Hand-over after the visit to the science museum

They want a robot arm as an exhibit: it stands on a pedestal in a round arena, picks a basketball off the floor and throws it at a hoop. Visitors watch from all sides, behind a barrier with an interlocked door. With sister museums they will take three a year.

What it must do
- Handle a size 7 ball, 240 mm across; payload 0.8 kg.
- Pick the ball off the floor 900 mm from the pedestal's axis, over at least 300° round it.
- Hold the ball in one place in front of the visitors and turn it every way.
- Send the ball off at 6 m/s or more. The hoop is placed after the first throws. Repeated throws should land in a 150 mm circle at 3 m.
- Make 70,000 throws a year, indoors, 10 to 30 °C, in ordinary dust.
- If power or air fails, the arm stays where it is and the ball stays in the hand.

Limits
- Base within 950 mm diameter.
- Nothing, held ball included, higher than 2.4 m or farther than 1.8 m from the axis.
- At most 250 kg without the cabinet, for the goods lift.
- Few cables in sight.
- One technician must be able to change motors and belts with the arm standing.

What is there already
- Eight M16 floor anchors on a 700 mm circle.
- A 150 mm duct, its middle 285 mm from the axis and midway between two anchors.
- 220 V, 50 Hz and air at 6 bar. The control cabinet stands apart and is a separate job; its cables arrive through the duct.

Our shop is the usual one for special machines: machining centres, lathes, a wood router, sheet metal, welding, painting and several kinds of printer. Suppliers cast, forge, mould, extrude, thermoform, spin, cut gears, wind springs and make electronics.

The designer's answer:

## What the floor and the throw ask for

With the hand pointing down, the palm lies 119 mm beyond the wrist and the ball fills the next 240. The wrist is then 359 mm above the floor. From a shoulder at 575 mm it must reach √(900² + 216²) = 926 mm. The 1.8 m circle allows at most 1,800 − 359 = 1,441 mm. I take links of 600 and 550 mm.

Shoulder, elbow and wrist may turn at 150, 220 and 360°/s. Added up along a stretched arm, that is 2.62, 6.46 and 12.74 rad/s:

- Ball speed: 2.62 × 0.60 + 6.46 × 0.55 + 12.74 × 0.239 = 8.2 m/s.
- Outward pull on the ball: 0.8 × (2.62² × 0.60 + 6.46² × 0.55 + 12.74² × 0.239) = 53 N.

## Choices that shape the arm

| Choice | Taken | Alternative | Why it loses |
|---|---|---|---|
| Axes | six | four: turn, shoulder, elbow, wrist | throws, but can only tip a ball held in one place; three moves and three turns need six axes |
| Links | 600 + 550 | 450 + 400 | 850 mm falls short of 926 |
| Base | welded frame on the anchors | concrete-filled drum, Ø800 × 250 | about 300 kg of concrete alone |
| Elbow motor | across the link, 202 mm below the elbow, with a belt | in line with the elbow | reducer and motor end to end are over 176 mm long, on a link 120 thick |
| Wrist motor | along the forearm, with mitre gears and a belt | across the forearm | 102 mm long in a forearm 94 thick |
| Grip | springs close, air opens | suction cup | a Ø50 cup at 0.6 bar holds 118 N, but drops the ball when air fails |

## Torque at each joint

Every joint has a strain wave reducer. J1 to J3 and J5 also have a toothed belt. Torques are in N m; the gravity loads are estimates for a level arm.

| Joint | Motor × belt × reducer | Reducer rating | Drive rated / peak | Gravity |
|---|---|---|---|---|
| J1 turret | 2.39 × 1 × 100 = 239 | 137 | 130 / 330 | none |
| J2 shoulder | 3.18 × 1.2 × 100 = 382 | 265 | 250 / 550 | 172 |
| J3 elbow | 1.27 × 1.25 × 80 = 127 | 118 | 90 / 250 | 41 |
| J4 roll | 0.5 × 50 = 25 | 16 | 15 / 34 | 4 |
| J5 wrist | 0.32 × 1.5 × 51 = 24 | 16 | 15 / 34 | 4 |
| J6 hand | 0.1 × 101 = 10 | 5.4 | 5 / 18 | 0.2 |

J5 has the fastest of the four cased servos: 60 rpm × 51 × 1.5 = 4,590 rpm, under its limit of 5,000. J6's frameless motor turns at 60 × 101 = 6,060 rpm, so its 48 V winding is ordered for 6,500.

## Two joints where bearings could fight

The turret and the forearm's roll joint each need a bearing stiffer than the reducer's own. Two rigid bearings on one axis would load each other, so a sliding cross disc passes only torque between them.

- **Turret:** a crossed roller ring, 115 × 240 × 28. A hard stop at the shoulder gives an estimated 21 kN at 112 mm, or 2.4 kN m. On the 178 mm roller circle that is 2 × 2.4 / 0.178 = 27 kN. The arm's forward push, an estimated 3 kN at 233 mm above the ring, adds 3 + 2 × 0.7 / 0.178 = 11 kN. The ring is rated 135 kN static. The disc's slots are 0.01 mm wider than its pins at 46 mm radius; two interfaces lose 2 × 0.01 / 46 rad, or 1.5 arcmin.
- **Roll joint:** a 50 × 80 × 13 crossed roller bearing. The elbow's whole peak of 250 N m gives 2 × 250 / 0.065 = 7.7 kN, against 20.9 kN. A hit on the elbow's hard stop, an estimated 11 kN at 55.5 mm or 610 N m, gives up to 19 kN, which leaves little in hand, and the push across the bearing comes on top. The elbow's far bearing, rated 6.1 kN, shares the 11 kN. Neither is shown to hold: both loads have to be worked out before release, and softer buffers or larger bearings fitted if they are too high.

## Links that open for their contents

The lower link is a closed box in two halves, 160 tapering to 108 mm wide, with a fork that holds the elbow from both sides. The forearm is split the same way and tapers from 112 to 60 mm. At the shoulder and elbow, the far bearing's mount floats by 1 mm until the bearing has centred it; then it is screwed and pinned.

Polyurethane buffers stop J1 to J3, 2° past the software limits.

## A hand that holds with nothing switched on

Three fingers stand a third of a turn apart. Open, their rubber pads lie 189 mm from the axis, 69 mm clear of the ball. Closed, they reach an estimated 20° past its equator.

Six springs of 1.6 mm wire are pressed from 59 to 40 mm when the hand is open. At 7.5 N/mm each, they give 6 × 19 × 7.5 = 855 N. Air acts on π/4 × (52² − 12² − 8²) = 1,960 mm², which at 6 bar is 1,180 N. The valve sits in the forearm, so little tube has to fill before the ball is free.

A straight guide beside the palm steers the ball out.

A lost ball could hit a visitor, so the estimated 70 N of grip must be twice its load. The controller keeps the wrist straight and still in a throw, and shoulder and elbow at 95%: 0.95 × (2.62 × 0.60 + 6.46 × 0.789) = 6.3 m/s, with a pull of 0.8 × 0.95² × (2.62² × 0.60 + 6.46² × 0.789) = 27 N. In every other move with the ball, the controller caps the acceleration of the ball's centre at 33 m/s², or 0.8 × 33 = 26 N, so that none pulls harder.

## Cables through the joints

Cables and air rise through the turret's hollow reducer, enter the link on the shoulder axis, pass the elbow's far side and go through the roll drive. A loose turn on the pedestal's floor takes the turret's twist. Clamps keep pull off the plugs. Only the hand's cable and air tube show, in two loops behind the wrist.

The drives for J4 to J6 sit on the forearm's hatch, so nothing past the elbow carries more than 48 V.

## Materials and processes for three a year

No piece earns a mould or a casting pattern at this number. The bearing seats would need machining anyway.

| Pieces | Material | Process and what it asks |
|---|---|---|
| Pedestal frame | S235 | laser-cut, column rolled, welded; top ring machined afterwards |
| Drums, lids | DC01 sheet | laser-cut, drums rolled; open seams take up tolerance |
| Skirt | 5052-H32, 2 mm | spun, then routed open |
| Domes, elbow covers, clamps, palm pad | PA12 | nylon powder printing |
| Turntable, cheeks, links, knuckle, housings | 6061-T6 | milled or turned; related seats in one set-up where they can be |
| Trunnions, shafts | C45 | turned |
| Turret disc; roll disc | 450 HB wear steel; phosphor bronze | wire-cut slots; milled |
| Stop post, stop dog | S355 | milled |
| Fingers, guide | 6061-T6 | laser-cut; finger bores reamed |
| Piston, yoke | 7075-T6 | turned; milled |
| Grip springs | spring steel | coiled, shot-peened for repeated throws |

Motors, reducers, bearings, belts, encoders, valve and plugs are bought.

## Building it and reaching inside

The frame is anchored before the lower drum hides its floor plate. Turret drive, turntable, lower link, roll drive, forearm and hand follow, and covers come last. A Ø5 pin through two links sets the zero of J1, J2, J3 and J5.

The elbow's motor comes out on the far side, once the elbow's cover and a flush hatch are off. The wrist's belt lifts off under a cover. The turret's belt is tensioned through a hole in the column. Two spare belts, not in the model yet, are to be threaded over the looms as these are laid, and tied to them just inside the column's wall.

The turret's motor passes the deck's hand hole upright, with its cable outlet turned along the slot. The slot lies between radii of 298 and 383 mm. The motor, 80 mm square with 5 mm corners, takes 299.7 to √(374.7² + 35²) + 5 = 381.3 mm. A slot 82 mm wide would leave it only 0.2 mm on each side.

The shoulder, elbow and wrist brakes sit in the motors, so without motor or belt the arm can fall. The ball is taken out first. Slow service moves, which may pass the software limits by 2°, then bring the joint to rest:

- **Shoulder:** the arm is stretched forward and laid on the shoulder's forward buffer. That carries 172 / 0.112 N, or 1.5 kN, against 21 kN in a crash.
- **Elbow:** with the shoulder 30° forward and the wrist straight, the elbow is bent forward onto its buffer at 132°. The forearm then points 162° from upright, and its own weight keeps it there.
- **Wrist:** the hand is pointed straight down, clear of the pedestal, and hangs.

A joint whose motor is dead or whose belt has torn can't be driven there. A stand, still to be sized, must carry it before anything is loosened.

## Check against the brief

| Target | Verdict |
|---|---|
| Size 7 ball, 0.8 kg | to be tested, also in a power cut in mid-throw, when braking adds to the load: grip estimated at 70 N, against 27 N (53 N at the speed limits) plus 8 N of weight; twice that 35 N already takes all 70 N, so the loads of speeding up and braking must be worked out before release, and the ramps softened or the grip springs strengthened to keep the grip at twice the load |
| Floor pick-up at 900 mm, 300° | met: 1,150 mm of link for 926, with the shoulder 69° forward of its 75°, and 340° round |
| Turn the ball every way in one place | partly missed: six axes turn it about any axis, but the joints' ranges keep some attitudes out of reach in any one place; with elbow or wrist bent far, the controller also restricts J4 or J6; whether the turns within reach are enough is a question for the museum |
| 6 m/s | 6.3 m/s in a throw, 8.2 m/s at the speed limits; acceleration to be tested |
| 150 mm circle at 3 m | to be tested: the hand turns up to 0.35° each millisecond, so release timing matters most |
| 70,000 throws a year | to be tested, once the lives of reducers, bearings, belts, grip springs and twisted cables are worked out from the throw's loads |
| 10 to 30 °C, ordinary dust | not shown: the separate bearings from J4 outward have seals, but none are specified for the reducer units or for the bearings of J1 to J3, of which J1's and J2's lie below and beside the shoulder's open slot; the missing seals, and the heat of motors and forearm drives at 30 °C, have to be settled |
| Hold on failure | J1 to J5 have brakes and springs hold the ball; J6 has no brake and relies on reducer friction against its 0.2 N m, to be tested |
| Base 950 mm | met: 820 |
| Height 2.4 m, radius 1.8 m | met: 2.08 m and 1.51 m, with ball |
| 250 kg | met on an estimate of 172 kg; to be weighed |
| Anchors and duct | met: eight Ø18 holes on 700 mm, Ø180 window over the duct |
| Few cables in sight | met, but for two loops |
| Service while standing | partly missed: a new turret belt means drawing the looms back, so two spares are to lie round them from the start, but a third means drawing them back; and the motors of J4 and J6 are bonded into their housings, so each needs a complete spare drive, and one of each comes with the robot; the turret's 80 mm motor passes the deck's 85 mm hand hole with 1.7 mm on each side; a shoulder, elbow or wrist with a dead motor or torn belt needs a stand, still to be sized |

The shoulder's slot and the wrist's fork stay open, so the arm depends on the barrier. The stops are crash stops, to be inspected after any hit at speed.

Open points, not yet in the model that follows:

- Release waits for the museum's answer on the turns within reach. If it needs more, wider ranges for the elbow, roll and wrist joints have to be worked out.
- Release also waits for the stand that carries a joint with a dead motor or torn belt.
- The museum must be asked whether it can live with drawing the looms back for a third turret belt, and with changing J4 and J6 as whole drives. If not, the looms need a way clear of the belt, and the two motors need stators that come out.
- Still to be worked out before release are the bearing loads at the elbow's hard stop, the ball's loads in speeding up and braking, the lives of the wearing parts, and the sealing and heat of the drives. The two spare turret belts have to be added.

design.py (build123d, millimetres) builds the pieces and their assembly, and ends with product, the parts list, where each made piece names the folder of its shop programs. Its other words: bodies: what moves as one, the first standing still; joins: how the copies of a body hold; joints: a tree, each at 0 in the pose drawn; stops: copies that meet at the end of a range; loops: pins that close a linkage; couples: gears, screws, belts and cables; springs: their two ends; cables: drawn only; order: each copy with the way it comes from, and how far; show: about six seconds of the product at work; stands: false if it is held, hung or bolted down; mounted: what a wall, door or bench holds; yearly: how many are made in a year; spec: the ratings, loads, sizes and flows of such a product; drives: what moves each axis; tools: tool points with their payload; tolerances: datums, sizes and fits that matter, by piece. Part 1 of 6:

FILE: design.py
"""Ball-throwing exhibit robot: six servo axes and an air-worked three-finger hand on a two-step pedestal."""
import math
from functools import cache

from build123d import *


# Axes. Each link has x toward the throw, y along the link and z toward the near side.
SHOULDER_Z, LOWER_LEN, FORE_LEN, ELBOW_OFFSET = 575, 600, 550, 28
PEDESTAL_TURN, SHOULDER_POSE, ELBOW_POSE, WRIST_POSE = 13.5, -13, 37, 64
TURRET_RANGE, ELBOW_RANGE, ROLL_RANGE, WRIST_RANGE, HAND_RANGE = 170, 130, 170, 110, 180  # each way
SHOULDER_RANGE = (-60, 75)  # from upright; the skirt's crown sets it
OVERRUN = 2  # from the controller's limit to the buffer, at J1, J2 and J3
ZERO_D = 5  # a pin through a reamed hole in each of two links holds their axis at 0 while its encoder is set
FIT, PRESS, SLIP = 0.03, 0.025, 0.05  # a pilot is so much under its H7 bore, a bearing's housing so much tight, and a dowel's far hole so much wide
JOURNAL, TIGHT, BOND = 0.02, 0.01, 0.04  # a bearing's ring that slides or is bonded has so much play, a small pin's hole is so much tight, and a liner so much slack
FLOAT, SHIM_T = 1, 1  # what its bearing centres has so much room until it is pinned; a shim is chosen so thick, give or take 0.5 in steps of 0.05

# Screws: clearance hole, counterbore, head diameter, countersink, key and pitch by thread size
CLEAR = {3: 3.4, 4: 4.5, 5: 5.5, 6: 6.6, 8: 9, 10: 11, 12: 13.5}
LOOSE = {4: 4.8, 5: 5.8}  # ISO 273 coarse
CBORE = {3: 6.2, 4: 7.6, 5: 9.5, 6: 11, 8: 14.5, 10: 17.5}
HEAD = {3: 5.5, 4: 7, 5: 8.5, 6: 10, 8: 13, 10: 16, 12: 18}
CSINK = {3: 6.72, 4: 8.96, 5: 11.2}
KEY = {3: 2.5, 4: 3, 5: 4, 6: 5, 8: 6, 10: 8, 12: 10}
PITCH = {3: 0.5, 4: 0.7, 5: 0.8, 6: 1, 8: 1.25, 10: 1.5, 12: 1.75}

# Pedestal skin
LOWER_DRUM_D, LID_D, LID_Z, LID_T, LID_SEAM = 800, 820, 248, 2, 1.5
UPPER_DRUM_D, UPPER_DRUM_TOP, DRUM_T, DRUM_SEAM, DRUM_GAP = 590, 456, 1.5, -139, 2
FOOT_HOLE_D, DRUM_HOLE_D = 6.5, 5.5  # each drum springs round its rim; wide holes and the open seam take up the rim's tolerance
DRUM_SCREWS, DRUM_SCREW_START, FOOT_SCREWS, DECK_SCREWS, DECK_SCREW_START = 12, -100, 6, 18, -104
SEAM_SCREW_OFFSET, SEAM_SCREW_Z = 16, {LOWER_DRUM_D: (55, 110, 165, 220), UPPER_DRUM_D: (315, 425)}
STRAP_W, STRAP_T, STRAP_END = 52, 3, 15  # behind each seam
LID_SCREWS = [(390, 8), (390, 45), (390, 82), (306, 6), (306, 84)]  # radius and angle on each quarter

# Welded pedestal frame
FLOOR_T, FLOOR_HOLE_D, FLOOR_WINDOW_D, FLOOR_WINDOW_PCD, ANCHOR_D, ANCHOR_PCD = 15, 120, 180, 570, 18, 700
FRAME_D = LOWER_DRUM_D - 2 * DRUM_T - 0.1
COLUMN_D, COLUMN_T, COLUMN_TOP = 300, 6, 292
HAND_HOLE, LOOM_WAY = (-45, 185, 42, 150), (45, FLOOR_T, 50, 70)  # in the column: bearing and height of the middle, degrees round, and height
COLUMN_CORNER_R = 10
RIB_T, RIB_WINDOW, RIB_WINDOW_AT, DECK_T, DECK_ID, DECK_WINDOW = 8, (160, 160), (280, 130), 8, 540, (340.5, 85, 62)
DECK_Z = LID_Z - DECK_T
DRUM_RING_T, DRUM_RING_ID, DRUM_RING_SCREW_Z, RIM_THREAD = 12, 554, 7.5, 13.5
TOP_RING_D, TOP_RING_T, REGISTER_D, REGISTER_PCD = 380, 18, 280, 340
MOUNT_Z = COLUMN_TOP + TOP_RING_T
PANEL, PANEL_T, PANEL_SCREWS = (196, 196), 6, (178, 120)
SOCKETS_AT, SOCKET_PITCH, AIR_AT, SERVO_THREAD, WRIST_THREAD = (36, -33), 45, (-30, -55), 20, 25  # a hand's depth under the deck's hand hole

# Hollow strain wave units by size, catalogue sizes
UNITS = {
    17: dict(od=84, ft=7, pcd=74, m=3, body=64, depth=28.5, out=20, low=-35.5, bore=19, shaft=24, outd=54, opcd=40, ind=32, ipcd=25.5, im=3),
    32: dict(od=147, ft=11, pcd=132, m=5, body=115, depth=32.5, out=25, low=-39.5, bore=36, shaft=44, outd=97, opcd=72, ind=54, ipcd=45, im=4),
    40: dict(od=175, ft=14, pcd=158, m=6, body=140, depth=40, out=30, low=-48, bore=46, shaft=55, outd=118, opcd=88, ind=64, ipcd=55, im=4),
}
U17, U32, U40 = UNITS[17], UNITS[32], UNITS[40]
UNIT_SCREWS, INPUT_SCREWS, RECESS = 12, 6, 2

# Servo motors with brake and encoder, by watts
SERVOS = {
    1000: dict(side=80, body=125, rear=35, rear_d=72, pilot=70, pcd=90, m=6, ft=8, shaft=19, out=40, key=6),
    750: dict(side=80, body=105, rear=35, rear_d=72, pilot=70, pcd=90, m=6, ft=8, shaft=19, out=40, key=6),
    400: dict(side=60, body=80, rear=32, rear_d=50, pilot=50, pcd=70, m=5, ft=7, shaft=14, out=30, key=5),
    100: dict(side=40, body=80, rear=22, rear_d=36, pilot=30, pcd=46, m=4, ft=5, shaft=8, out=25, key=0),
}

# Toothed belts: pitch, width, teeth of the belt, of the driving and of the driven pulley
BELTS = {"turret": (5, 15, 75, 40, 40), "shoulder": (5, 15, 104, 40, 48), "elbow": (5, 15, 117, 32, 40), "wrist": (3, 9, 77, 24, 36)}
PULLEY_W, PULLEY_GRIP, PULLEY_HUB, BELT_PLANE = 21, 12, 6.5, 10
BELT_LAND, BELT_BACK, BELT_TOOTH = {5: 0.572, 3: 0.381}, {5: 1.168, 3: 0.8}, [(0.55, 1.9), (1.3, 1.1), (1.55, 0)]  # HTD


def belt_span(name):
    """The centre distance at which the belt is taut."""
    pitch, _, teeth, n1, n2 = BELTS[name]
    free = (teeth - (n1 + n2) / 2) * pitch
    return (free + math.sqrt(free**2 - 2 * ((n2 - n1) * pitch / math.pi) ** 2)) / 4


# Turret drive
J1_SEAT_Z, J1_BASE_Z, J1_FLANGE_T, J1_FLANGE_D, J1_BOSS_D, J1_RELIEF_D = 302, 288, 16, 370, 260, 186
SLEW_Z, SLEW_D, SLEW_OD, SLEW_W, SLEW_PCI, SLEW_PCO, SLEW_PILOT = 328, 115, 240, 28, 139, 217, 6
HUB_D, HUB_T, HUB_GRIP, HUB_PIN_PCD, TUBE_D, TUBE_T, TUBE_LEN = 112, 16.5, 10, 92, 33, 1.5, 107
DRIVE_PIN_D, DRIVE_PIN_DEPTH, DISC_T, DISC_BORE, DISC_SLIDE = 12, 12.5, 8, 44, 2
DISC_PLAY = 0.01  # the drive disc's slots are cut so much wider than its four pins, a matched and measured set
TABLE_Z, TABLE_T, TABLE_D, TABLE_BOSS_D, TABLE_PILOT, TABLE_HOLE_D = 360, 20, 370, 160, 3.8, 50
PLATE, PLATE_T, PLATE_SLOTS, PLATE_CUT, SLOT_PLAY, POST_LEN, POST_D = (84, 130), 8, (44, 112), (11, 25), 5, 55, 16
J1_ZERO_AT, BLADE_R, J1_BUFFER_SIZE, J1_BUFFER_Z = (150, 70), (215, 277), (60, 24, 24), 312  # a buffer's width, height and thickness
STOP_POST_W, STOP_POST_T, BULGE = (100, 70), 16, 4  # a buffer has so much room above and below
DOG_W, DOG_HEEL, DOG_SEAT_R, DOG_NECK_T, DOG_PIN_D, DOG_PIN_ANGLE, DOG_SCREW_ANGLE = (146, 40), 122, (134, 160), 14.5, 12, 22, 12
SPIDER_T, SPIDER_ID, SPIDER_PCD, SPIDER_ARM_W, SKIRT_POST_R = 5, 322, 346, 40, 268  # all that turns stays 15 or more inside the sheet drum
SKIRT_SCREW_R, SKIRT_RING_ID, SKIRT_RING_D, SKIRT_RING_T = 286, 522, 582, 10

# Skirt, dome and shoulder caps
SKIRT_D, SKIRT_T, SKIRT_Z, LEDGE_Z, SKIRT_EDGE_R, SKIRT_CROWN_R, SKIRT_CROWN_Z, SKIRT_BLEND_R = 606, 2, 450, 492, 12, 400, 204, 6
SKIRT_POST_LEN = LEDGE_Z - SKIRT_T - SKIRT_RING_T - TABLE_Z
SLOT_HALF, SLOT_BACK, SLOT_FRONT = 63, -180, 234  # the link clears the slot's ends with its buffers crushed by a third
SKIRT_OPENING = [(126, SLOT_HALF), (111, 135), (68, 198), (22, 222)]  # under each dome half
DOME = [(140, SLOT_HALF), (131, 130), (108, 200), (72, 264)]  # radius, and distance from the arm's plane
DOME_T, DOME_LIP, DOME_BLEND_R, DOME_FOOT = 3, 18, 45, 16
CAP_D, CAP_SEAT, CAP_EDGE, CAP_CROWN, CAP_PCD = 122, 256, 6, 20, 94
STAY_T, STAY_W, STAY_SPAN, STAY_TOP, STAY_FOOT, STAY_SCREW_X, STAY_DISC_D, STAY_CHIN = 3, 30, 150, 238, 102, 92, 112, 34

# Shoulder cheeks and drive
CHEEK_OUT, NEAR_CHEEK_T, FAR_CHEEK_T, CHEEK_R = 118, 30, 25, 105
CHEEK_FOOT = TABLE_Z + TABLE_T - SHOULDER_Z
CHEEK_SCREWS, CHEEK_PINS = (-122, -50, 20, 80), (-15, 50)
J2_MOTOR_ANGLE, J2_WINDOW, J2_ZERO = 225, (92, 86), (34, -59)
CHEEK_FRONT, CHEEK_BACK = [(170, -122), (170, -80), (80, -28)], [(-145, -28), (-180, -44), (-190, -60), (-190, -130), (-135, CHEEK_FOOT)]
J2_STOP_AT, J2_BUFFER_SIZE, BUFFER_STUD, STOP_BAR, STOP_BAR_PITCH, STOP_BAR_GRIP, STOP_BAR_THREAD = 112, (50, 40), 25, (40, 30), 20, 14, 22
TRUNNION_D, TRUNNION_FLANGE_D, TRUNNION_FLANGE_T, TRUNNION_PCD, TRUNNION_BORE, TRUNNION_PIN_D = 104, 128, 8, 114, 70, 5
J2_BEARING, J2_BEARING_Z = (80, 100, 10), -58

# Lower link, elbow covers and caps
LINK_HALF, LINK_ROOT_R, LINK_TIP_R, LINK_DISC_R, LINK_EDGE_R = 60, 80, 54, 82, 8
LINK_WALL, LINK_FLOOR, LINK_PAD, LINK_BAY, LINK_CORNER_R = 5, 4, 46, (70, 312), 10.5
LINK_SCREW_Y, LINK_PIN_Y, LINK_ROOT_SCREW, LINK_BOSS_IN, LINK_BOSS_R = (115, 220, 338), (-70, 280), (48, -45), 14, 10  # the first bosses back the walls that meet the buffers
FORK_HALF, THROAT_R, THROAT_BACK = 49, 130, ((10, 121), (-70, 206))  # the forearm clears the throat with the elbow's buffers crushed
FAR_FLOOR, LINK_HATCH_W, LINK_HATCH_Y, LINK_HATCH_SCREW_Y = 10, 88, (78, 400), (112, 178, 245, 321, 385)  # a flush hatch on the far side
LINK_WAY_W, LINK_WAYS, HATCH_SEAM = 66, [(89, 300), (342, LOWER_LEN)], 0.2  # under it, to the clamps and plugs and to the elbow's motor
J3_SEAT, J3_BOSS_R, CHANNEL_Z, J3_PLATE, J3_PLATE_T, J3_PLATE_SLOTS, J3_PLATE_CUT = 14, 75, 54, (98, 60), 6, (78, 18), (20, 20)
J3_BEARING, J3_BEARING_Z, CABLE_BEARING, CABLE_SLOT = (50, 65, 7), -58, 19, 16
J3_RING_D, J3_RING_FLANGE_D, J3_RING_FLANGE_T, J3_RING_PCD, J3_RING_PIN_D = 73, 95, 4, 85, 4
TRUNNION_WINDOW, EDGE_STRIP_T = (26, 19), 1.5
J3_STOP_R, J3_BUFFER_SIZE, J3_LUG_R, J3_LUG_T, J3_LUG_TOP, J3_ZERO = 55.5, (26, 26, 20), (44, 68), 20, -22, (62, 0)
J3_MOTOR_Y = LOWER_LEN - belt_span("elbow")
TONGUE_END_R, TONGUE_ROOT_R, COVER_H, COVER_T, COVER_EDGE_R, COVER_PCD, TONGUE_SCREW = 34, 56, 19, 2.5, 7, 132, 100
ELBOW_CAP_D, ELBOW_CAP_EDGE, ELBOW_CAP_CROWN, ELBOW_RING_D, ELBOW_RING_W, ELBOW_RING_Z = 150, 5, 13, 96, 3.2, 8.4

# Elbow housing, fairing and roll collar
HOUSING_R, HOUSING_HALF, HOUSING_TOP = 84, 47, 85
HOUSING_BORE_R, HOUSING_WEB, NECK_WAY_D, NECK_WAY_Z, NECK_WAY_DEPTH = 77, 10, 20, (-31, -12), (15, 8)
FAIRING_AT, FAIRING_R, FAIRING_END, FAIRING_EDGE_R, FAIRING_SCREWS, FAIRING_THREAD = (-22, -16), 85, (30, 72), 10, (45, 24), 13
COLLAR_W, COLLAR_T, COLLAR_CORNER_R, COLLAR_SCREWS, COLLAR_GRIP = 112, 12, 10, (90, 72), 6
COLLAR_BOSS_D, COLLAR_BORE, COLLAR_MOUTH, ROLL_TUBE_D, ROLL_TUBE_LEN = 57, 34, [(56, 4), (46, 11)], 17, 106

# Forearm roll bearing and coupling, measured from the collar's back
J4_BEARING, J4_BEARING_Z, J4_OUT_Z, J4_RELIEF_D, CLAMP_GAP = (50, 80, 13), 17.5, 43, 70, 0.2  # what clamps a bearing's ring stands so far off its own seat
ROOT_W, ROOT_D, ROOT_T, ROOT_HEAD_Z, RETAINER_T, RETAINER_SCREWS = 86, 103, 16, 38, 4, (77, 52)
COUPLING_D, COUPLING_T, COUPLING_PLAY, COUPLING_PCD, TONGUE_W, TONGUE_R, LINER_BOSS_D = 58, 4, 0.5, 42, 8, 23.5, 24

# Forearm roll drive, measured from the reducer's seat
J4_SEAT_Y = HOUSING_TOP + J4_OUT_Z + U17["out"]
ROLL_D, ROLL_LEN, ROLL_FLANGE_T, ROLL_EAR, ROLL_EAR_X, ROLL_EAR_SCREWS, LEDGE_X, EAR_SHIM = 72, 56, 9, (91, 40), 39, (18.5, 50), 33, (12, 43)
STATOR_D, STATOR_ID, STATOR_LEN, STATOR_AT, WINDING, ROTOR_BORE = 60, 43, 10, 39, 4.5, 33
ROLL_SHAFT_LEN, BRAKE_T, BRAKE_PCD, READER_T, CODE_RING = 36, 10, 66, 8, (40, 5)

# Forearm
FORE_HALF, FORE_ROOT, FORE_ROOT_HALF, FORE_TIP_R, FORE_EDGE_R = 47, 98.5, 56, 30, 6
FORE_WALL, FORE_CORNER_R, FORE_SCREW_Y, FORE_PIN_Y, FORE_BOSS_IN, FORE_BOSS_R = 3.5, 6.5, (236, 309, 414), (122, 380), 8, 6
HATCH_Y, HATCH_T, HATCH_LAP, HATCH_FLOOR, HATCH_SCREW_Y = (243, 441), 3, 9, 6, (256, 345, 430)  # on the far side
WRIST_GAP, WRIST_THROAT, THROAT_SLOPE, THROAT_T, NEAR_WALL_END = 27, 55.5, 0.36, 3, 478
HOSE_WAY, HOSE_WAY_W, HOSE_WAY_Z = 67, 24, -14.5  # a channel across the throat, in which hose and cable wind round the knuckle
HOSE_Y, HOSE_Z, HOSE_SLANT, BUSH_D = 358, (-23, -34), 25, 8
LOOP_Y, LOOP_R, HOSE_LOOP, CABLE_LOOP = 450, 18, (95, -75), (100, -95)  # each loop's bulge behind the forearm, and its lean to the far side
WRIST_CAP_D, WRIST_CAP_CROWN, WRIST_CAP_PCD, WRIST_PORT_D, PIVOT_CAP_D, PIVOT_CAP_CROWN, SMALL_CAP_EDGE, PIVOT_CAP_GRIP = 48, 7, 38, 30, 18, 4, 1.5, 2.5
BELT_COVER_Y, BELT_COVER_SCREWS, BELT_ROOM_R, CAP_THREAD = 452, (21.5, 518), 20, 13  # a flush cover on the near cheek
BOARD, BOARD_CORNER_R, BOARD_HOLES, BOARD_T, BOARD_Y, BOARD_Z = (70, 54), 3, (61, 44), 1.6, 309, 35
LOOM_PLUG, SENSOR_PLUG = (-27, -1, 13), (-19, -22, 6)  # place on the board and height
DRIVE_PLUGS, COIL_PLUGS = [(x, 20, 10) for x in (17.5, 0, -17.5)], [(x, -22, 6) for x in (20, 7, -6)]  # for J4, for J6 and the valve, and for J5
DRIVE, DRIVE_Y, DRIVE_HOLES = (42, 29, 19), (268, 300, 332), [(-17, -10), (17, 10)]  # three miniature servo drives
VALVE, VALVE_Y, VALVE_HOLES, VALVE_PORTS = (24, 56, 15), 400, [(0, -12), (0, 12)], (12, 10)  # a 15 mm valve

# Wrist drive
CARRIER_T, CARRIER_SCREWS, CARRIER_PINS = 4, [(24.5, 42), (26, 57)], (25.5, 12)
CASE_HALF, CASE_FOOT_HALF, CASE_SCREWS, CASE_SCREW_Y, CASE_SLIDE, GEAR_ROOM_D, CARTRIDGE_D = 21, 29.5, (50, 15), 462.5, 1, 23, 25
CARRIER_Z = WRIST_GAP + CARRIER_T
CROSS_Y = FORE_LEN - belt_span("wrist")
CASE_ROOM_Z, CASE_ROOM_END, MOTOR_RECESS = 3.5, 27.5, 3.5
MITRE_TEETH, MITRE_BACK, MITRE_FACE, J5_MOTOR_GAP, J5_BELT_Z, SHAFT_END = 20, 20, 4.5, 31.5, 37, 42.5
BELT_FLANGE_T, SHAFT_THREAD, CAP_RECESS = 1, 7.5, (10, 2)
J5_BEARING, SMALL_BEARING, SMALL_BEARING_Z = (30, 42, 7), (8, 16, 5), (20, 26)
SMALL_SEAT = SMALL_BEARING[1] + JOURNAL
CUP = dict(od=60, w=6.5, pcd=54, pd=43.2, boss=27.2, bore=10, bpcd=19, hub=18.8, seat=6.4, low=-15, top=17.5)
MITRE_SET_Z, GENERATOR_SET_Z, FLAT_R, FLAT_W = 16, 14.75, 3.5, 4.5
LID_D5, WRIST_TRUNNION_D, WRIST_TRUNNION_T, WRIST_TRUNNION_PCD, J5_ZERO = 64, 46, 8, 38, (0, -29)

# Knuckle and hand; in the hand z runs along the roll axis and x toward the lower finger
KNUCKLE_HALF, BARREL_R, KNUCKLE_R, KNUCKLE_FACE, KNUCKLE_CHIN, KNUCKLE_REAR = 26, 34, 48, 41, 22, 28
AIR_PORT, CABLE_PORT, PORT_THREAD = (-27, -8), (-28, -19), 9
CABLE_WAY, GLAND_THREAD = 8, 10  # J6's plug passes knuckle, gland and forearm made up
PLUG_SEAT_X, PLUG_SEAT_Y, PLUG_FLOOR_X, PLUG_ROOM_Y, PLUG_ROOM_Z = -39, (-6, 26.5), -33, (3, 24), (-23.2, 11)  # under a cover on the knuckle's top
PLUG_COVER_SCREWS, PLUG_COVER_GRIP, PLUG_COVER_T, HAND_PLUG_SIZE, HAND_PLUG_Y = [(-1.5, -11), (-1.5, 2)], 3, 1.7, (7.5, 24), -4
BODY_R, BODY_Z, BODY_CHAMFER, PALM_Z = 50, 50, 4, 90.5
BELL_ROOT_R, BELL_R, BELL_FLARE, BELL_RIM, BELL_T = 53.5, 64, 17, 130, 3
FINGERS, FINGER_T, TIP_PAD = 3, 8, (28, 7)
FINGER_PIVOT, FINGER_PIN = (43, 57), (56.5, 62)
FINGER_TIP = (203, 238)
FINGER_LINE = [(FINGER_PIVOT, 6.3), ((74, 63), 13), ((147, 78), 14), ((187, 134), 12), (FINGER_TIP, 10)]  # centre and half width
GUIDE_ROOT, GUIDE_ANGLE, GUIDE_LEN, GUIDE_W = (61, 114), 33, 212, 26
GUIDE_T, GUIDE_TOE, GUIDE_FOOT, GUIDE_STEP, GUIDE_FILLET = 12, 22, (14, 18), (36, 38.5), 6  # the foot's depth at each screw

# Hand roll drive inside the hand's body
J6_PILOT_D, J6_BASE_Z, J6_FOOT, J6_FOOT_T, J6_SCREWS, J6_SEAT_Z, FLANGE_Z = 44, 36, (86, 50), 6, (74, 38), 60, 84.5
FLAT_UNIT = dict(od=70, high=14, pcd=64, out=17.5, outd=49, opcd=43, pilot=36, generator=(9.5, 15), bore=14)  # flat strain wave unit, size 14, from its seat
J6_MOTOR, J6_STATOR_Z, J6_ROTOR_BORE = (40, 25.5, 8, 3.6), 45, 17  # frameless 40 x 8: outside, inside, stack and winding
J6_READER_D, J6_CODE_RING, J6_ENCODER_Z = 41, (26, 4), 36.5
J6_REAR_BEARING, J6_FRONT_BEARING, J6_BEARING_Z = (15, 24, 5), (12, 21, 5), (59, 75.5)  # 6802 and 6801, sealed
TOOL_PCD, TOOL_SCREW_ANGLE, TOOL_PIN, VENT = 62, 40, 4, (4, 3.5)  # the flange closes the grip's cylinder, so its pattern is the hand's own
STEM_D, STEM_BORE, STEM_Z, STEM_FEED_Z, STEM_SEAL_Z, STEM_WAY = 7, 3, (26, 91.5), 31, 89, 8
STEM_SHANK, STEM_FLANGE, STEM_SEAT_Z, STEM_GROOVE_D, J6_SHAFT_BORE, J6_SHAFT_MOUTH = 7.4, (13, 2), 35.5, 4.7, 8.5, (14, 2)

# Grip: six springs close it, and a piston in the hand's body opens it
BODY_BORE_R, BODY_RING_R, FINGER_SLOT_Z, LINK_SLOT, LINK_SLOT_R, LINK_SLOT_Z, PIVOT_PIN_LEN = 36, 43, 73, 13, 42, 62, 20
BOSS_D, BOSS_Z, CYLINDER_D, PISTON_T, PISTON_PLAY, PISTON_NOSE, ROD_D, ROD_SEAL_Z, GRIP_STROKE = 70, 103.5, 52, 6, 0.2, (11, 3.5), 12, 101, 6
YOKE_Z, YOKE_T, YOKE_SEAT, YOKE_FORK_R, YOKE_PIN_R, ROD_THREAD, PISTON_WAY_END = 104, 6, 1.5, 26, 46.5, 10, 93
SLIDE_ANGLE, SLIDE_PIN_DEPTH, SLIDE_BUSH, SLIDE_BUSH_Z = 60, 19, (8, 10, 12), 91
SPRING_ANGLE, SPRING = 26, dict(wire=1.6, outer=9.5, active_coils=18, free_length=59, fitted_length=40)  # together 860 N open and 620 N on the ball
GRIP_LINK_T, GRIP_LINK_R, LINK_PIN_D, LINK_EYE_D, PIN_NOTCH = 2, 4, 3, 3.05, (38, 13)
PIVOT_BUSH, LINK_BUSH = (4, 5.5, 4), (LINK_PIN_D, 4.5, 3)  # ISO 3547: two in each eye of a finger, shut in by the body's slot and by the links
PUNCH_HOLE = (3, 42)  # in line with each finger's pin, to drive it out when the finger is changed
TAB_ANGLE, TAB_W, GUIDE_SCREWS, SIGHT_ANGLE, SENSOR_Z = 42, 10, (31, 43), 191, (18, 48)
BALL_R, PAD_POLE, PAD_R, PAD_T = 120, 119, 59, 2.5  # the seat of a size 7 basketball

# O-rings as bore and cord; each is squeezed to this share of its cord
AIR_RING, STEM_RING, ROD_RING, PISTON_RING, CUP_RING, SQUEEZED = (5, 1.5), (4.5, 2), (12, 1.5), (48, 2), (46, 1), 0.8

# Cable relief: the diameter and place of each cable where it is held
LOOM_CABLES, LOOM_CLAMP_SPAN, LOOM_CLAMP_H = [(10, -21), (10, -9), (8, 2), (8, 12), (4, 20)], 64, 18
FLOOR_CLAMP_R, TABLE_CLAMP_Y, RISER_W, RISER_H = 175, 45, 16, 20
LOOSE_TURN, IN_THE_LINER = [(75, 116, 0), (165, 114, 0), (255, 104, 0), (345, 82, 6), (70, 48, 32)], {1: (-8, 0), 2: (2, 9), 3: (8, -3), 4: (0, -10)}  # bearing, radius and rise
LINK_CABLES, LINK_CLAMP_SPAN, LINK_CLAMP_Y, LINK_CLAMP_Z = [(8, -8), (8, 2), (4, 10)], 36, (110, 280), 4
LINK_PLUGS, PLUG_CLAMP_SPAN, PLUG_CLAMP_Y, PLUG_CLAMP_H, PLUG_NIP = [(20, 2, 70), (9, 18.5, 32)], 56, 195, 26, 0.3  # the wrist loom's plug and the tube's union, with their lengths
FORE_CABLES, FORE_CLAMP_SPAN, FORE_CLAMP_Y, FORE_CLAMP_Z, FORE_EARTH_X = [(8, 2), (4, -4)], 24, 256, 4, 25
CLAMP_W, CLAMP_H, CLAMP_SQUEEZE = 10, 12, 0.1

UP = (Align.CENTER, Align.CENTER, Align.MIN)
DOWN = (Align.CENTER, Align.CENTER, Align.MAX)
FLIP = Rot(180, 0, 0)


def polar(r, angle, at=(0, 0)):
    return at[0] + r * math.cos(math.radians(angle)), at[1] + r * math.sin(math.radians(angle))


def bolt_circle(d, count, start=0):
    return [polar(d / 2, start + 360 * k / count) for k in range(count)]


def corners(size, at=(0, 0)):
    return [(at[0] + i * size[0] / 2, at[1] + j * size[1] / 2) for i in (-1, 1) for j in (-1, 1)]


def between(a, b, share):
    return tuple(p + (q - p) * share for p, q in zip(a, b))


def top(z):
    """A face at height z that looks up."""
    return Plane.XY.offset(z)


def disc(d, z0, z1, at=((0, 0),), mode=Mode.ADD):
    """Round bosses from z0 to z1."""
    with Locations(*[(x, y, min(z0, z1)) for x, y in at]):
        Cylinder(d / 2, abs(z1 - z0), align=UP, mode=mode)


def bore(d, z0, z1, at=((0, 0),)):
    """Round holes from z0 to z1."""
    disc(d, z0, z1, at, Mode.SUBTRACT)


def drill(places, d, depth):
    """Holes that go into the faces at these places."""
    with Locations(*places):
        Cylinder(d / 2, depth, align=DOWN, mode=Mode.SUBTRACT)


def counterbore(m, z_head, z_face, z_end, at):
    """Holes for cap screws whose heads seat at z_head."""
    bore(CBORE[m], z_head, z_face, at)
    bore(CLEAR[m], z_head, z_end, at)


def countersink(m, places, depth):
    drill(places, CLEAR[m], depth)
    with Locations(*places):
        Cone(CLEAR[m] / 2, CSINK[m] / 2, (CSINK[m] - CLEAR[m]) / 2, align=DOWN, mode=Mode.SUBTRACT)


def lead_in(d, z, way, at=(0, 0), size=0.5):
    """The chamfer at the mouth of a bore; way is 1 if the mouth looks up."""
    with Locations(Pos(*at, z) * (Rot() if way > 0 else FLIP)):
        Cone(d / 2, d / 2 + size, size, align=DOWN, mode=Mode.SUBTRACT)


def rim_at(part, d, z):
    """The round edge of that diameter at that height."""
    return [e for e in part.edges().filter_by(GeomType.CIRCLE) if abs(e.radius - d / 2) < 0.005 and abs(e.arc_center.Z - z) < 0.005]


def on(z, points, way=1):
    """Places on a face at height z that looks up (1) or down (-1)."""
    return [Pos(x, y, z) * (Rot() if way > 0 else FLIP) for x, y in points]


def on_side(y, points, way=1):
    """Places (x, z) on a face that looks along y."""
    return [Pos(x, y, z) * Rot(-90 * way, 0, 0) for x, z in points]


def around(d, z, count, start=0):
    """Places that look outward from a drum."""
    return [Rot(0, 0, start + 360 * k / count) * Pos(d / 2, 0, z) * Rot(0, 90, 0) for k in range(count)]


def taper(a, ra, b, rb):
    """Two circles and the tangents between them."""
    way = math.degrees(math.atan2(b[1] - a[1], b[0] - a[0]))
    side = math.degrees(math.acos((ra - rb) / math.dist(a, b)))
    with BuildSketch(mode=Mode.PRIVATE) as outline:
        with BuildLine():
            Line(polar(ra, way - side, a), polar(rb, way - side, b))
            ThreePointArc(polar(rb, way - side, b), polar(rb, way, b), polar(rb, way + side, b))
            Line(polar(rb, way + side, b), polar(ra, way + side, a))
            ThreePointArc(polar(ra, way + side, a), polar(ra, way + 180, a), polar(ra, way - side, a))
        make_face()
    face = outline.sketch.face()
    return face if face.normal_at().Z > 0 else -face


def shape_of(*points):
    """A polygon that faces up, whichever way round its corners are given."""
    face = Face(Wire.make_polygon([(x, y, 0) for x, y in points]))
    return face if face.normal_at().Z > 0 else -face


def band(y0, y1):
    return shape_of((-500, y0), (500, y0), (500, y1), (-500, y1))


def kinks(sketch, turn=1):
    """The sharp corners of a sketch: the outer ones (1) or the inner ones (-1)."""
    face, found = sketch.face(), []
    for corner in face.vertices():
        at = Vector(corner)
        ways = [e.tangent_at(0) if (e @ 0 - at).length < 1e-4 else -e.tangent_at(1) for e in face.edges() if min((e @ 0 - at).length, (e @ 1 - at).length) < 1e-4 and not e.is_closed]
        if len(ways) == 2 and ways[0].dot(ways[1]) > -0.999 and face.is_inside(at + (ways[0] + ways[1]).normalized() * 0.05) == (turn > 0):
            found.append(corner)
    return found


def slab(sketch, z0, z1, mode=Mode.ADD):
    """A sketch extruded from z0 to z1."""
    extrude(Pos(0, 0, z0) * sketch, amount=abs(z1 - z0), dir=(0, 0, 1 if z1 > z0 else -1), mode=mode)


def pocket(sketch, z0, z1):
    slab(sketch, z0, z1, Mode.SUBTRACT)


def section(*points):
    """A half section (radius, height) for revolving about z."""
    return Plane.XZ * shape_of(*points)


def crown_radius(r, rise):
    return (r * r + rise * rise) / (2 * rise)


def block(xs, ys):
    return shape_of((xs[0], ys[0]), (xs[1], ys[0]), (xs[1], ys[1]), (xs[0], ys[1]))


def groove(inside, outside, z, width):
    """A turned groove with its middle at height z."""
    revolve(Plane.XZ * block((inside / 2, outside / 2), (z - width / 2, z + width / 2)), Axis.Z, mode=Mode.SUBTRACT)


def ring_seat(ring):
    """The diameter of the recess for an O-ring in a face."""
    return ring[0] + 2 * ring[1] + 0.2


def gland(ring):
    """Depth and width of the groove for an O-ring that slides."""
    return ring[1] - 0.25, round(1.35 * ring[1], 1)


def hexagon(across, z0, z1, mode=Mode.ADD):
    slab(shape_of(*bolt_circle(across / math.cos(math.radians(30)), 6)), z0, z1, mode)


def toothed(pitch, teeth):
    """The outline of an HTD pulley, with a groove on +x."""
    outside = teeth * pitch / math.pi / 2 - BELT_LAND[pitch]
    with BuildSketch(mode=Mode.PRIVATE) as outline:
        Circle(outside)
        with PolarLocations(outside + 0.08 * pitch, teeth):
            SlotCenterToCenter(0.4 * pitch, 0.64 * pitch, mode=Mode.SUBTRACT)
    return outline.sketch

# ---------------------------------------------------------------- pedestal

foot_screws = lambda d: around(d, FLOOR_T / 2, FOOT_SCREWS, DRUM_SCREW_START)
deck_screws = lambda d: around(d, DECK_Z + DECK_T / 2, DECK_SCREWS, DECK_SCREW_START)
ring_screws = lambda d: around(d, LID_Z + DRUM_RING_SCREW_Z, DRUM_SCREWS, DRUM_SCREW_START)
seam_angles = lambda drum: [DRUM_SEAM + s * math.degrees(2 * SEAM_SCREW_OFFSET / drum) for s in (-1, 1)]
seam_screws = lambda drum, inset=0: [around(drum - 2 * inset, z, 1, a)[0] for a in seam_angles(drum) for z in SEAM_SCREW_Z[drum]]
MOUNT_SCREWS = bolt_circle(REGISTER_PCD, 8, 22.5)
QUARTERS = [Rot(0, 0, 90 * k) for k in range(4)]
DRUM_RING_D = UPPER_DRUM_D - 2 * DRUM_T - 0.1
LID_HOLES = [polar(r, a + 90 * k) for k in range(4) for r, a in LID_SCREWS]
*SERVO_SOCKETS, WRIST_SOCKET = corners((SOCKET_PITCH, SOCKET_PITCH), SOCKETS_AT)
clamp_screws = lambda span, y=0: [(-span / 2, y), (span / 2, y)]
FLOOR_CLAMP_HOLES = [polar(x, LOOM_WAY[0] + 90, polar(FLOOR_CLAMP_R, LOOM_WAY[0])) for x, _ in clamp_screws(LOOM_CLAMP_SPAN)]


def make_floor_plate():
    with BuildPart() as plate:
        disc(FRAME_D, 0, FLOOR_T)
        bore(FLOOR_HOLE_D, 0, FLOOR_T)
        bore(FLOOR_WINDOW_D, 0, FLOOR_T, bolt_circle(FLOOR_WINDOW_PCD, 4, 45))  # the cabinet's cables come up through one
        bore(ANCHOR_D, 0, FLOOR_T, bolt_circle(ANCHOR_PCD, 8, 22.5))  # for M16 anchors
        bore(4, 0, FLOOR_T, FLOOR_CLAMP_HOLES)
        drill(foot_screws(FRAME_D), 5, RIM_THREAD)
    return plate.part


def make_column():
    """The turret's belt is tensioned through the hand hole; the looms lie in a loose turn on the floor inside."""
    with BuildPart() as column:
        disc(COLUMN_D, FLOOR_T, COLUMN_TOP)
        bore(COLUMN_D - 2 * COLUMN_T, FLOOR_T, COLUMN_TOP)
        add([column_opening(*HAND_HOLE), column_opening(*LOOM_WAY)], mode=Mode.SUBTRACT)
    return column.part


def column_opening(bearing, z, sweep, height):
    with BuildPart(mode=Mode.PRIVATE) as hole:
        with BuildSketch(Plane.XZ.rotated((0, 0, bearing - sweep / 2))):
            with Locations((COLUMN_D / 2, z)):
                Rectangle(4 * COLUMN_T, height)
        revolve(axis=Axis.Z, revolution_arc=sweep)
        fillet([e for e in hole.edges().filter_by(GeomType.LINE) if e.length < height / 2], COLUMN_CORNER_R)
    return hole.part


def make_rib():
    inner, outer, ledge = COLUMN_D / 2, FRAME_D / 2 - 3, TOP_RING_D / 2 - 5
    with BuildPart() as rib:
        with BuildSketch() as outline:
            add(shape_of((inner, FLOOR_T), (outer, FLOOR_T), (outer, DECK_Z), (ledge + 50, DECK_Z), (ledge, COLUMN_TOP), (inner, COLUMN_TOP)))
            fillet(kinks(outline, -1), 20)
            with Locations(RIB_WINDOW_AT):
                RectangleRounded(*RIB_WINDOW, 12, mode=Mode.SUBTRACT)
        extrude(amount=RIB_T)
        bore(6, 0, RIB_T, corners(PANEL_SCREWS, RIB_WINDOW_AT))
    return rib.part


def make_top_ring():
    with BuildPart() as ring:
        disc(TOP_RING_D, 0, TOP_RING_T)
        bore(REGISTER_D, 0, TOP_RING_T)
        lead_in(REGISTER_D, TOP_RING_T, 1)
        bore(12, 0, TOP_RING_T, MOUNT_SCREWS)
    return ring.part


def make_deck():
    radius, width, sweep = DECK_WINDOW
    with BuildPart() as deck:
        with BuildSketch():
            Circle(FRAME_D / 2)
            Circle(DECK_ID / 2, mode=Mode.SUBTRACT)
            for k in range(4):  # hand holes under the lids, wide enough for the turret's motor
                SlotArc(Edge.make_circle(radius, start_angle=90 * k + 45 - sweep / 2, end_angle=90 * k + 45 + sweep / 2), width, mode=Mode.SUBTRACT)
        extrude(amount=DECK_T)
        bore(4, 0, DECK_T, LID_HOLES)
        drill([Pos(0, 0, -DECK_Z) * at for at in deck_screws(FRAME_D)], 4, RIM_THREAD)
    return deck.part


def make_drum_ring():
    with BuildPart() as ring:
        disc(DRUM_RING_D, 0, DRUM_RING_T)
        bore(DRUM_RING_ID, 0, DRUM_RING_T)
        drill([Pos(0, 0, -LID_Z) * at for at in ring_screws(DRUM_RING_D)], 4, RIM_THREAD)
    return ring.part


def make_lower_drum():
    with BuildPart() as drum:
        disc(LOWER_DRUM_D, 0, LID_Z)
        bore(LOWER_DRUM_D - 2 * DRUM_T, 0, LID_Z)
        drill(foot_screws(LOWER_DRUM_D), FOOT_HOLE_D, 3)
        drill(deck_screws(LOWER_DRUM_D), DRUM_HOLE_D, 3)
        drill(seam_screws(LOWER_DRUM_D), DRUM_HOLE_D, 3)
        with Locations(*around(LOWER_DRUM_D, LID_Z / 2, 1, DRUM_SEAM)):  # butt seam
            Box(LID_Z, DRUM_GAP, 10, mode=Mode.SUBTRACT)
    return drum.part


def make_upper_drum():
    with BuildPart() as drum:
        disc(UPPER_DRUM_D, LID_Z, UPPER_DRUM_TOP)
        bore(UPPER_DRUM_D - 2 * DRUM_T, LID_Z, UPPER_DRUM_TOP)
        drill(ring_screws(UPPER_DRUM_D), DRUM_HOLE_D, 3)
        drill(seam_screws(UPPER_DRUM_D), DRUM_HOLE_D, 3)
        with Locations(*around(UPPER_DRUM_D, (LID_Z + UPPER_DRUM_TOP) / 2, 1, DRUM_SEAM)):  # butt seam
            Box(UPPER_DRUM_TOP - LID_Z, DRUM_GAP, 10, mode=Mode.SUBTRACT)
    return drum.part


def make_seam_strap(drum):
    """Joins a drum's two ends, and keeps them in line."""
    outer, heights = drum / 2 - DRUM_T, SEAM_SCREW_Z[drum]
    sweep = math.degrees(STRAP_W / (outer - STRAP_T / 2))
    with BuildPart() as strap:
        wall = block((outer - STRAP_T, outer), (heights[0] - STRAP_END, heights[-1] + STRAP_END))
        revolve(Plane.XZ.rotated((0, 0, DRUM_SEAM - sweep / 2)) * wall, Axis.Z, sweep)
        drill(seam_screws(drum), 4, DRUM_T + STRAP_T + 1)
    return strap.part


def make_lower_strap():
    return make_seam_strap(LOWER_DRUM_D)


def make_upper_strap():
    return make_seam_strap(UPPER_DRUM_D)


def make_lid():
    with BuildPart() as lid:
        with BuildSketch():
            Circle(LID_D / 2)
            Circle(UPPER_DRUM_D / 2 + 0.5, mode=Mode.SUBTRACT)
            with Locations((LID_SEAM, LID_SEAM)):
                Rectangle(LID_D, LID_D, align=Align.MIN, mode=Mode.INTERSECT)
        extrude(amount=LID_T)
        bore(CLEAR[4], 0, LID_T, [polar(r, a) for r, a in LID_SCREWS])
    return lid.part


def make_connector_plate():
    with BuildPart() as plate:
        with BuildSketch():
            RectangleRounded(*PANEL, 8)
        extrude(amount=PANEL_T)
        bore(CLEAR[6], 0, PANEL_T, corners(PANEL_SCREWS))
        bore(SERVO_THREAD, 0, PANEL_T, SERVO_SOCKETS)  # M20 x 1.5 for M23 servo sockets
        bore(WRIST_THREAD, 0, PANEL_T, [WRIST_SOCKET])  # M25 x 1.5 for a bayonet socket of shell size 14
        bore(12, 0, PANEL_T, [AIR_AT])
    return plate.part


def make_junction_board():
    with BuildPart() as board:
        with BuildSketch():
            RectangleRounded(*BOARD, BOARD_CORNER_R)
        extrude(amount=BOARD_T)
        bore(3.2, 0, BOARD_T, corners(BOARD_HOLES))
    return board.part


# ---------------------------------------------------------------- turret axis

J1_POSTS = corners(PLATE_SLOTS, (belt_span("turret"), 0))
J1_ZERO, DOG_PCR, DOG_Z = polar(*J1_ZERO_AT), sum(DOG_SEAT_R) / 2, J1_BUFFER_Z + J1_BUFFER_SIZE[1] + BULGE
DOG_PINS, DOG_SCREWS = [polar(DOG_PCR, s * DOG_PIN_ANGLE) for s in (-1, 1)], [polar(DOG_PCR, s * DOG_SCREW_ANGLE) for s in (-1, 0, 1)]
J1_BUFFER_ANGLE = (180 - TURRET_RANGE - OVERRUN) / 2  # post and dog share alike what the range leaves
HUB_PINS, DRIVEN_PINS = bolt_circle(HUB_PIN_PCD, 2, 105), bolt_circle(HUB_PIN_PCD, 2, 15)
TABLE_LOW = SLEW_Z + SLEW_W - TABLE_PILOT
CHEEK_MID = (CHEEK_OUT - NEAR_CHEEK_T / 2, FAR_CHEEK_T / 2 - CHEEK_OUT)
TABLE_SCREWS = [(x, -z) for z in CHEEK_MID for x in CHEEK_SCREWS]
TABLE_PINS = [(x, -z) for z in CHEEK_MID for x in CHEEK_PINS]
SPIDER_SCREWS = bolt_circle(SPIDER_PCD, 6)
SKIRT_SCREWS, SKIRT_POSTS = bolt_circle(2 * SKIRT_SCREW_R, 6, 30), bolt_circle(2 * SKIRT_POST_R, 6, 30)


def make_turret_housing():
    flange_top, rim_top = MOUNT_Z + J1_FLANGE_T, SLEW_Z + SLEW_PILOT
    with BuildPart() as housing:
        disc(REGISTER_D - FIT, J1_BASE_Z, MOUNT_Z)
        disc(J1_FLANGE_D, MOUNT_Z, flange_top)
        disc(J1_BOSS_D, flange_top, rim_top)
        chamfer(rim_at(housing.part, REGISTER_D - FIT, J1_BASE_Z), 0.5)
        bore(SLEW_OD, SLEW_Z, rim_top)
        bore(J1_RELIEF_D, J1_SEAT_Z, SLEW_Z)
        bore(U32["body"], J1_BASE_Z, J1_SEAT_Z)
        lead_in(SLEW_OD, rim_top, 1)
        lead_in(U32["body"], J1_SEAT_Z, 1)
        bore(CLEAR[12], MOUNT_Z, flange_top, MOUNT_SCREWS)
        bore(5, J1_BASE_Z, J1_SEAT_Z, bolt_circle(U32["pcd"], UNIT_SCREWS))
        bore(8, SLEW_Z - 20, SLEW_Z, bolt_circle(SLEW_PCO, 12, 15))
        bore(6, J1_BASE_Z, J1_BASE_Z + 16, J1_POSTS)
        bore(ZERO_D, MOUNT_Z, flange_top, [J1_ZERO])
    return housing.part


def make_reducer_pulley(size, teeth):
    """Screwed to a reducer's input end, which enters the recess at z = 0."""
    unit = UNITS[size]
    with BuildPart() as pulley:
        slab(toothed(5, teeth), 0, PULLEY_W)
        bore(unit["ind"], 0, RECESS)
        bore(unit["bore"] - 1, RECESS, PULLEY_W)
        lead_in(unit["ind"], 0, -1)
        counterbore(4, RECESS + PULLEY_GRIP, PULLEY_W, RECESS, bolt_circle(unit["ipcd"], INPUT_SCREWS))
    return pulley.part


def make_reducer_pulley_40():
    return make_reducer_pulley(32, 40)


def make_reducer_pulley_48():
    return make_reducer_pulley(40, 48)


def make_servo_plate(watts, size, thick, slots, cut):
    """The slots let the motor slide to tension its belt, and the cut corners keep it off the wall round it."""
    servo = SERVOS[watts]
    with BuildPart() as plate:
        with BuildSketch() as outline:
            Rectangle(*size)
            for x, y in corners(size):
                add(shape_of((x, y), (x - math.copysign(cut[0], x), y), (x, y - math.copysign(cut[1], y))), mode=Mode.SUBTRACT)
            fillet(outline.vertices(), 4)
            Circle(servo["pilot"] / 2, mode=Mode.SUBTRACT)
            with Locations(*corners(slots)):
                SlotCenterToCenter(SLOT_PLAY, CLEAR[servo["m"]], mode=Mode.SUBTRACT)
        extrude(amount=thick)
        lead_in(servo["pilot"], 0, -1)
        bore(servo["m"], 0, thick, bolt_circle(servo["pcd"], 4, 45))
    return plate.part


def make_motor_plate():
    return make_servo_plate(750, PLATE, PLATE_T, PLATE_SLOTS, PLATE_CUT)


def make_elbow_motor_plate():
    return make_servo_plate(400, J3_PLATE, J3_PLATE_T, J3_PLATE_SLOTS, J3_PLATE_CUT)


def make_motor_post():
    with BuildPart() as post:
        disc(POST_D, 0, POST_LEN)
        chamfer(post.edges().filter_by(GeomType.CIRCLE), 0.5)
        bore(CLEAR[6], 0, POST_LEN)
    return post.part


def make_drive_hub():
    """Passes the reducer's torque to the drive disc by two pins."""
    with BuildPart() as hub:
        disc(HUB_D, -RECESS, HUB_T)
        bore(U32["outd"], -RECESS, 0)
        bore(U32["shaft"] + 4, 0, 3)
        bore(TUBE_D, 3, HUB_T)
        lead_in(U32["outd"], -RECESS, -1)
        lead_in(TUBE_D, HUB_T, 1)
        counterbore(5, HUB_GRIP, HUB_T, 0, bolt_circle(U32["opcd"], UNIT_SCREWS))
        bore(DRIVE_PIN_D - TIGHT, HUB_T - DRIVE_PIN_DEPTH, HUB_T, HUB_PINS)
    return hub.part


def disc_slots():
    with BuildSketch(mode=Mode.PRIVATE) as slots:
        with PolarLocations(HUB_PIN_PCD / 2, 4, 15):
            SlotCenterToCenter(DISC_SLIDE, DRIVE_PIN_D + DISC_PLAY)
    return slots.sketch


def make_drive_disc():
    """An Oldham coupling: it slides in grease on the hub's pins one way and on the turntable's the other, so that the reducer's bearing and the slewing ring do not fight."""
    with BuildPart() as plate:
        disc(HUB_D, 0, DISC_T)
        bore(DISC_BORE, 0, DISC_T)
        pocket(disc_slots(), 0, DISC_T)
    return plate.part


def make_liner(d, length, wall):
    """Keeps the cables off a reducer's spinning bore; it is bonded in up to its collar."""
    with BuildPart() as tube:
        disc(d + 3, 0, 2)
        disc(d - BOND, -6, 0)
        with Locations((0, 0, -6)):
            Cone(d / 2 - 0.2, (d - BOND) / 2, 2, align=DOWN)
        disc(d - 0.4, -length, -8)
        bore(d - 2 * wall, -length, 2)
        lead_in(d - 2 * wall, 2, 1, size=1)
        lead_in(d - 2 * wall, -length, -1, size=wall / 2)
    return tube.part


def make_turret_liner():
    return make_liner(TUBE_D, TUBE_LEN, TUBE_T + 0.5)


def make_roll_liner():
    return make_liner(ROLL_TUBE_D, ROLL_TUBE_LEN, TUBE_T)

def make_turntable():
    low, seat, high = TABLE_LOW, SLEW_Z + SLEW_W, TABLE_Z + TABLE_T
    with BuildPart() as table:
        disc(TABLE_D, TABLE_Z, high)
        disc(TABLE_BOSS_D, seat, TABLE_Z)
        disc(SLEW_D - FIT, low, seat)
        chamfer(rim_at(table.part, SLEW_D - FIT, low), 0.5)
        bore(TABLE_HOLE_D, low, high)
        lead_in(TABLE_HOLE_D, high, 1, size=2)
        counterbore(8, high - 9, high, seat, bolt_circle(SLEW_PCI, 12))
        counterbore(10, TABLE_Z + 10.5, TABLE_Z, high, TABLE_SCREWS)
        bore(DRIVE_PIN_D - TIGHT, low, low + DRIVE_PIN_DEPTH, DRIVEN_PINS)
        bore(8, high - 12, high, TABLE_PINS)
        bore(5, TABLE_Z, high, SPIDER_SCREWS)
        bore(DOG_PIN_D, TABLE_Z, high, DOG_PINS)
        bore(CLEAR[10], TABLE_Z, high, DOG_SCREWS)
        bore(ZERO_D, TABLE_Z, high, [J1_ZERO])
        bore(4, high - 15, high, clamp_screws(LOOM_CLAMP_SPAN, TABLE_CLAMP_Y))
    return table.part


def stop_blade():
    """A wedge whose faces lie flat on the turret's buffers."""
    face = lambda s: [polar(J1_BUFFER_SIZE[2] / 2, s * (J1_BUFFER_ANGLE - 90), polar(r, s * J1_BUFFER_ANGLE)) for r in BLADE_R]
    return shape_of(*face(-1), *face(1)[::-1])


def stop_arm(heel, widths, inside):
    """Reaches from that radius out to the blade's end."""
    with BuildSketch(mode=Mode.PRIVATE) as arm:
        add(shape_of((heel, -widths[0] / 2), (BLADE_R[1] + 1, -widths[1] / 2), (BLADE_R[1] + 1, widths[1] / 2), (heel, widths[0] / 2)))
        Circle(inside, mode=Mode.SUBTRACT)
    return arm.sketch


def make_stop_post():
    """Welded to the top ring's rim, with a buffer on each face; one stops the stretched arm from full speed in 9 mm with 14 kN"""
    foot = COLUMN_TOP + STOP_POST_T
    with BuildPart() as post:
        slab(stop_arm(COLUMN_D / 2, STOP_POST_W, TOP_RING_D / 2), COLUMN_TOP, foot)
        slab(stop_blade(), foot, J1_BUFFER_Z + J1_BUFFER_SIZE[1] + 1)
    return post.part


def make_stop_dog():
    """Screwed and pinned under the turntable; its blade hangs between the post's foot and the skirt's spider"""
    low, arm = DOG_Z, stop_arm(DOG_HEEL, DOG_W, DOG_SEAT_R[0])
    with BuildPart() as dog:
        slab(arm, low, low + DOG_NECK_T)
        with BuildSketch() as seat:
            add(arm)
            Circle(DOG_SEAT_R[1], mode=Mode.INTERSECT)
        slab(seat.sketch, low, TABLE_Z)
        slab(stop_blade(), J1_BUFFER_Z - 1, low)
        bore(DOG_PIN_D, low, TABLE_Z, DOG_PINS)
        bore(10, low, TABLE_Z, DOG_SCREWS)
        bore(CLEAR[10], low, TABLE_Z, SPIDER_SCREWS[:1])  # round a screw's head
    return dog.part


def make_loom_riser():
    """Lifts the turntable's clamp to where the looms have bent over."""
    with BuildPart() as riser:
        with BuildSketch():
            SlotCenterToCenter(LOOM_CLAMP_SPAN, RISER_W)
        extrude(amount=RISER_H)
        fillet(riser.edges().group_by(Axis.Z)[-1], (RISER_W - CLAMP_W) / 2)
        bore(CLEAR[4], 0, RISER_H, clamp_screws(LOOM_CLAMP_SPAN))
    return riser.part


def make_skirt_spider():
    with BuildPart() as spider:
        with BuildSketch() as outline:
            Circle(TABLE_D / 2)
            for tip in SKIRT_POSTS:
                add(taper(between((0, 0), tip, 0.6), SPIDER_ARM_W / 2, tip, 6.5))
            fillet(kinks(outline, -1), 10)
            Circle(SPIDER_ID / 2, mode=Mode.SUBTRACT)
        extrude(amount=SPIDER_T)
        bore(CLEAR[5], 0, SPIDER_T, SPIDER_SCREWS + SKIRT_POSTS)
    return spider.part


def make_skirt_ring():
    """Carries the skirt's ledge above the drum's edge."""
    with BuildPart() as ring:
        disc(SKIRT_RING_D, 0, SKIRT_RING_T)
        bore(SKIRT_RING_ID, 0, SKIRT_RING_T)
        bore(CLEAR[5], 0, SKIRT_RING_T, SKIRT_POSTS)
        bore(5, 0, SKIRT_RING_T, SKIRT_SCREWS)
    return ring.part
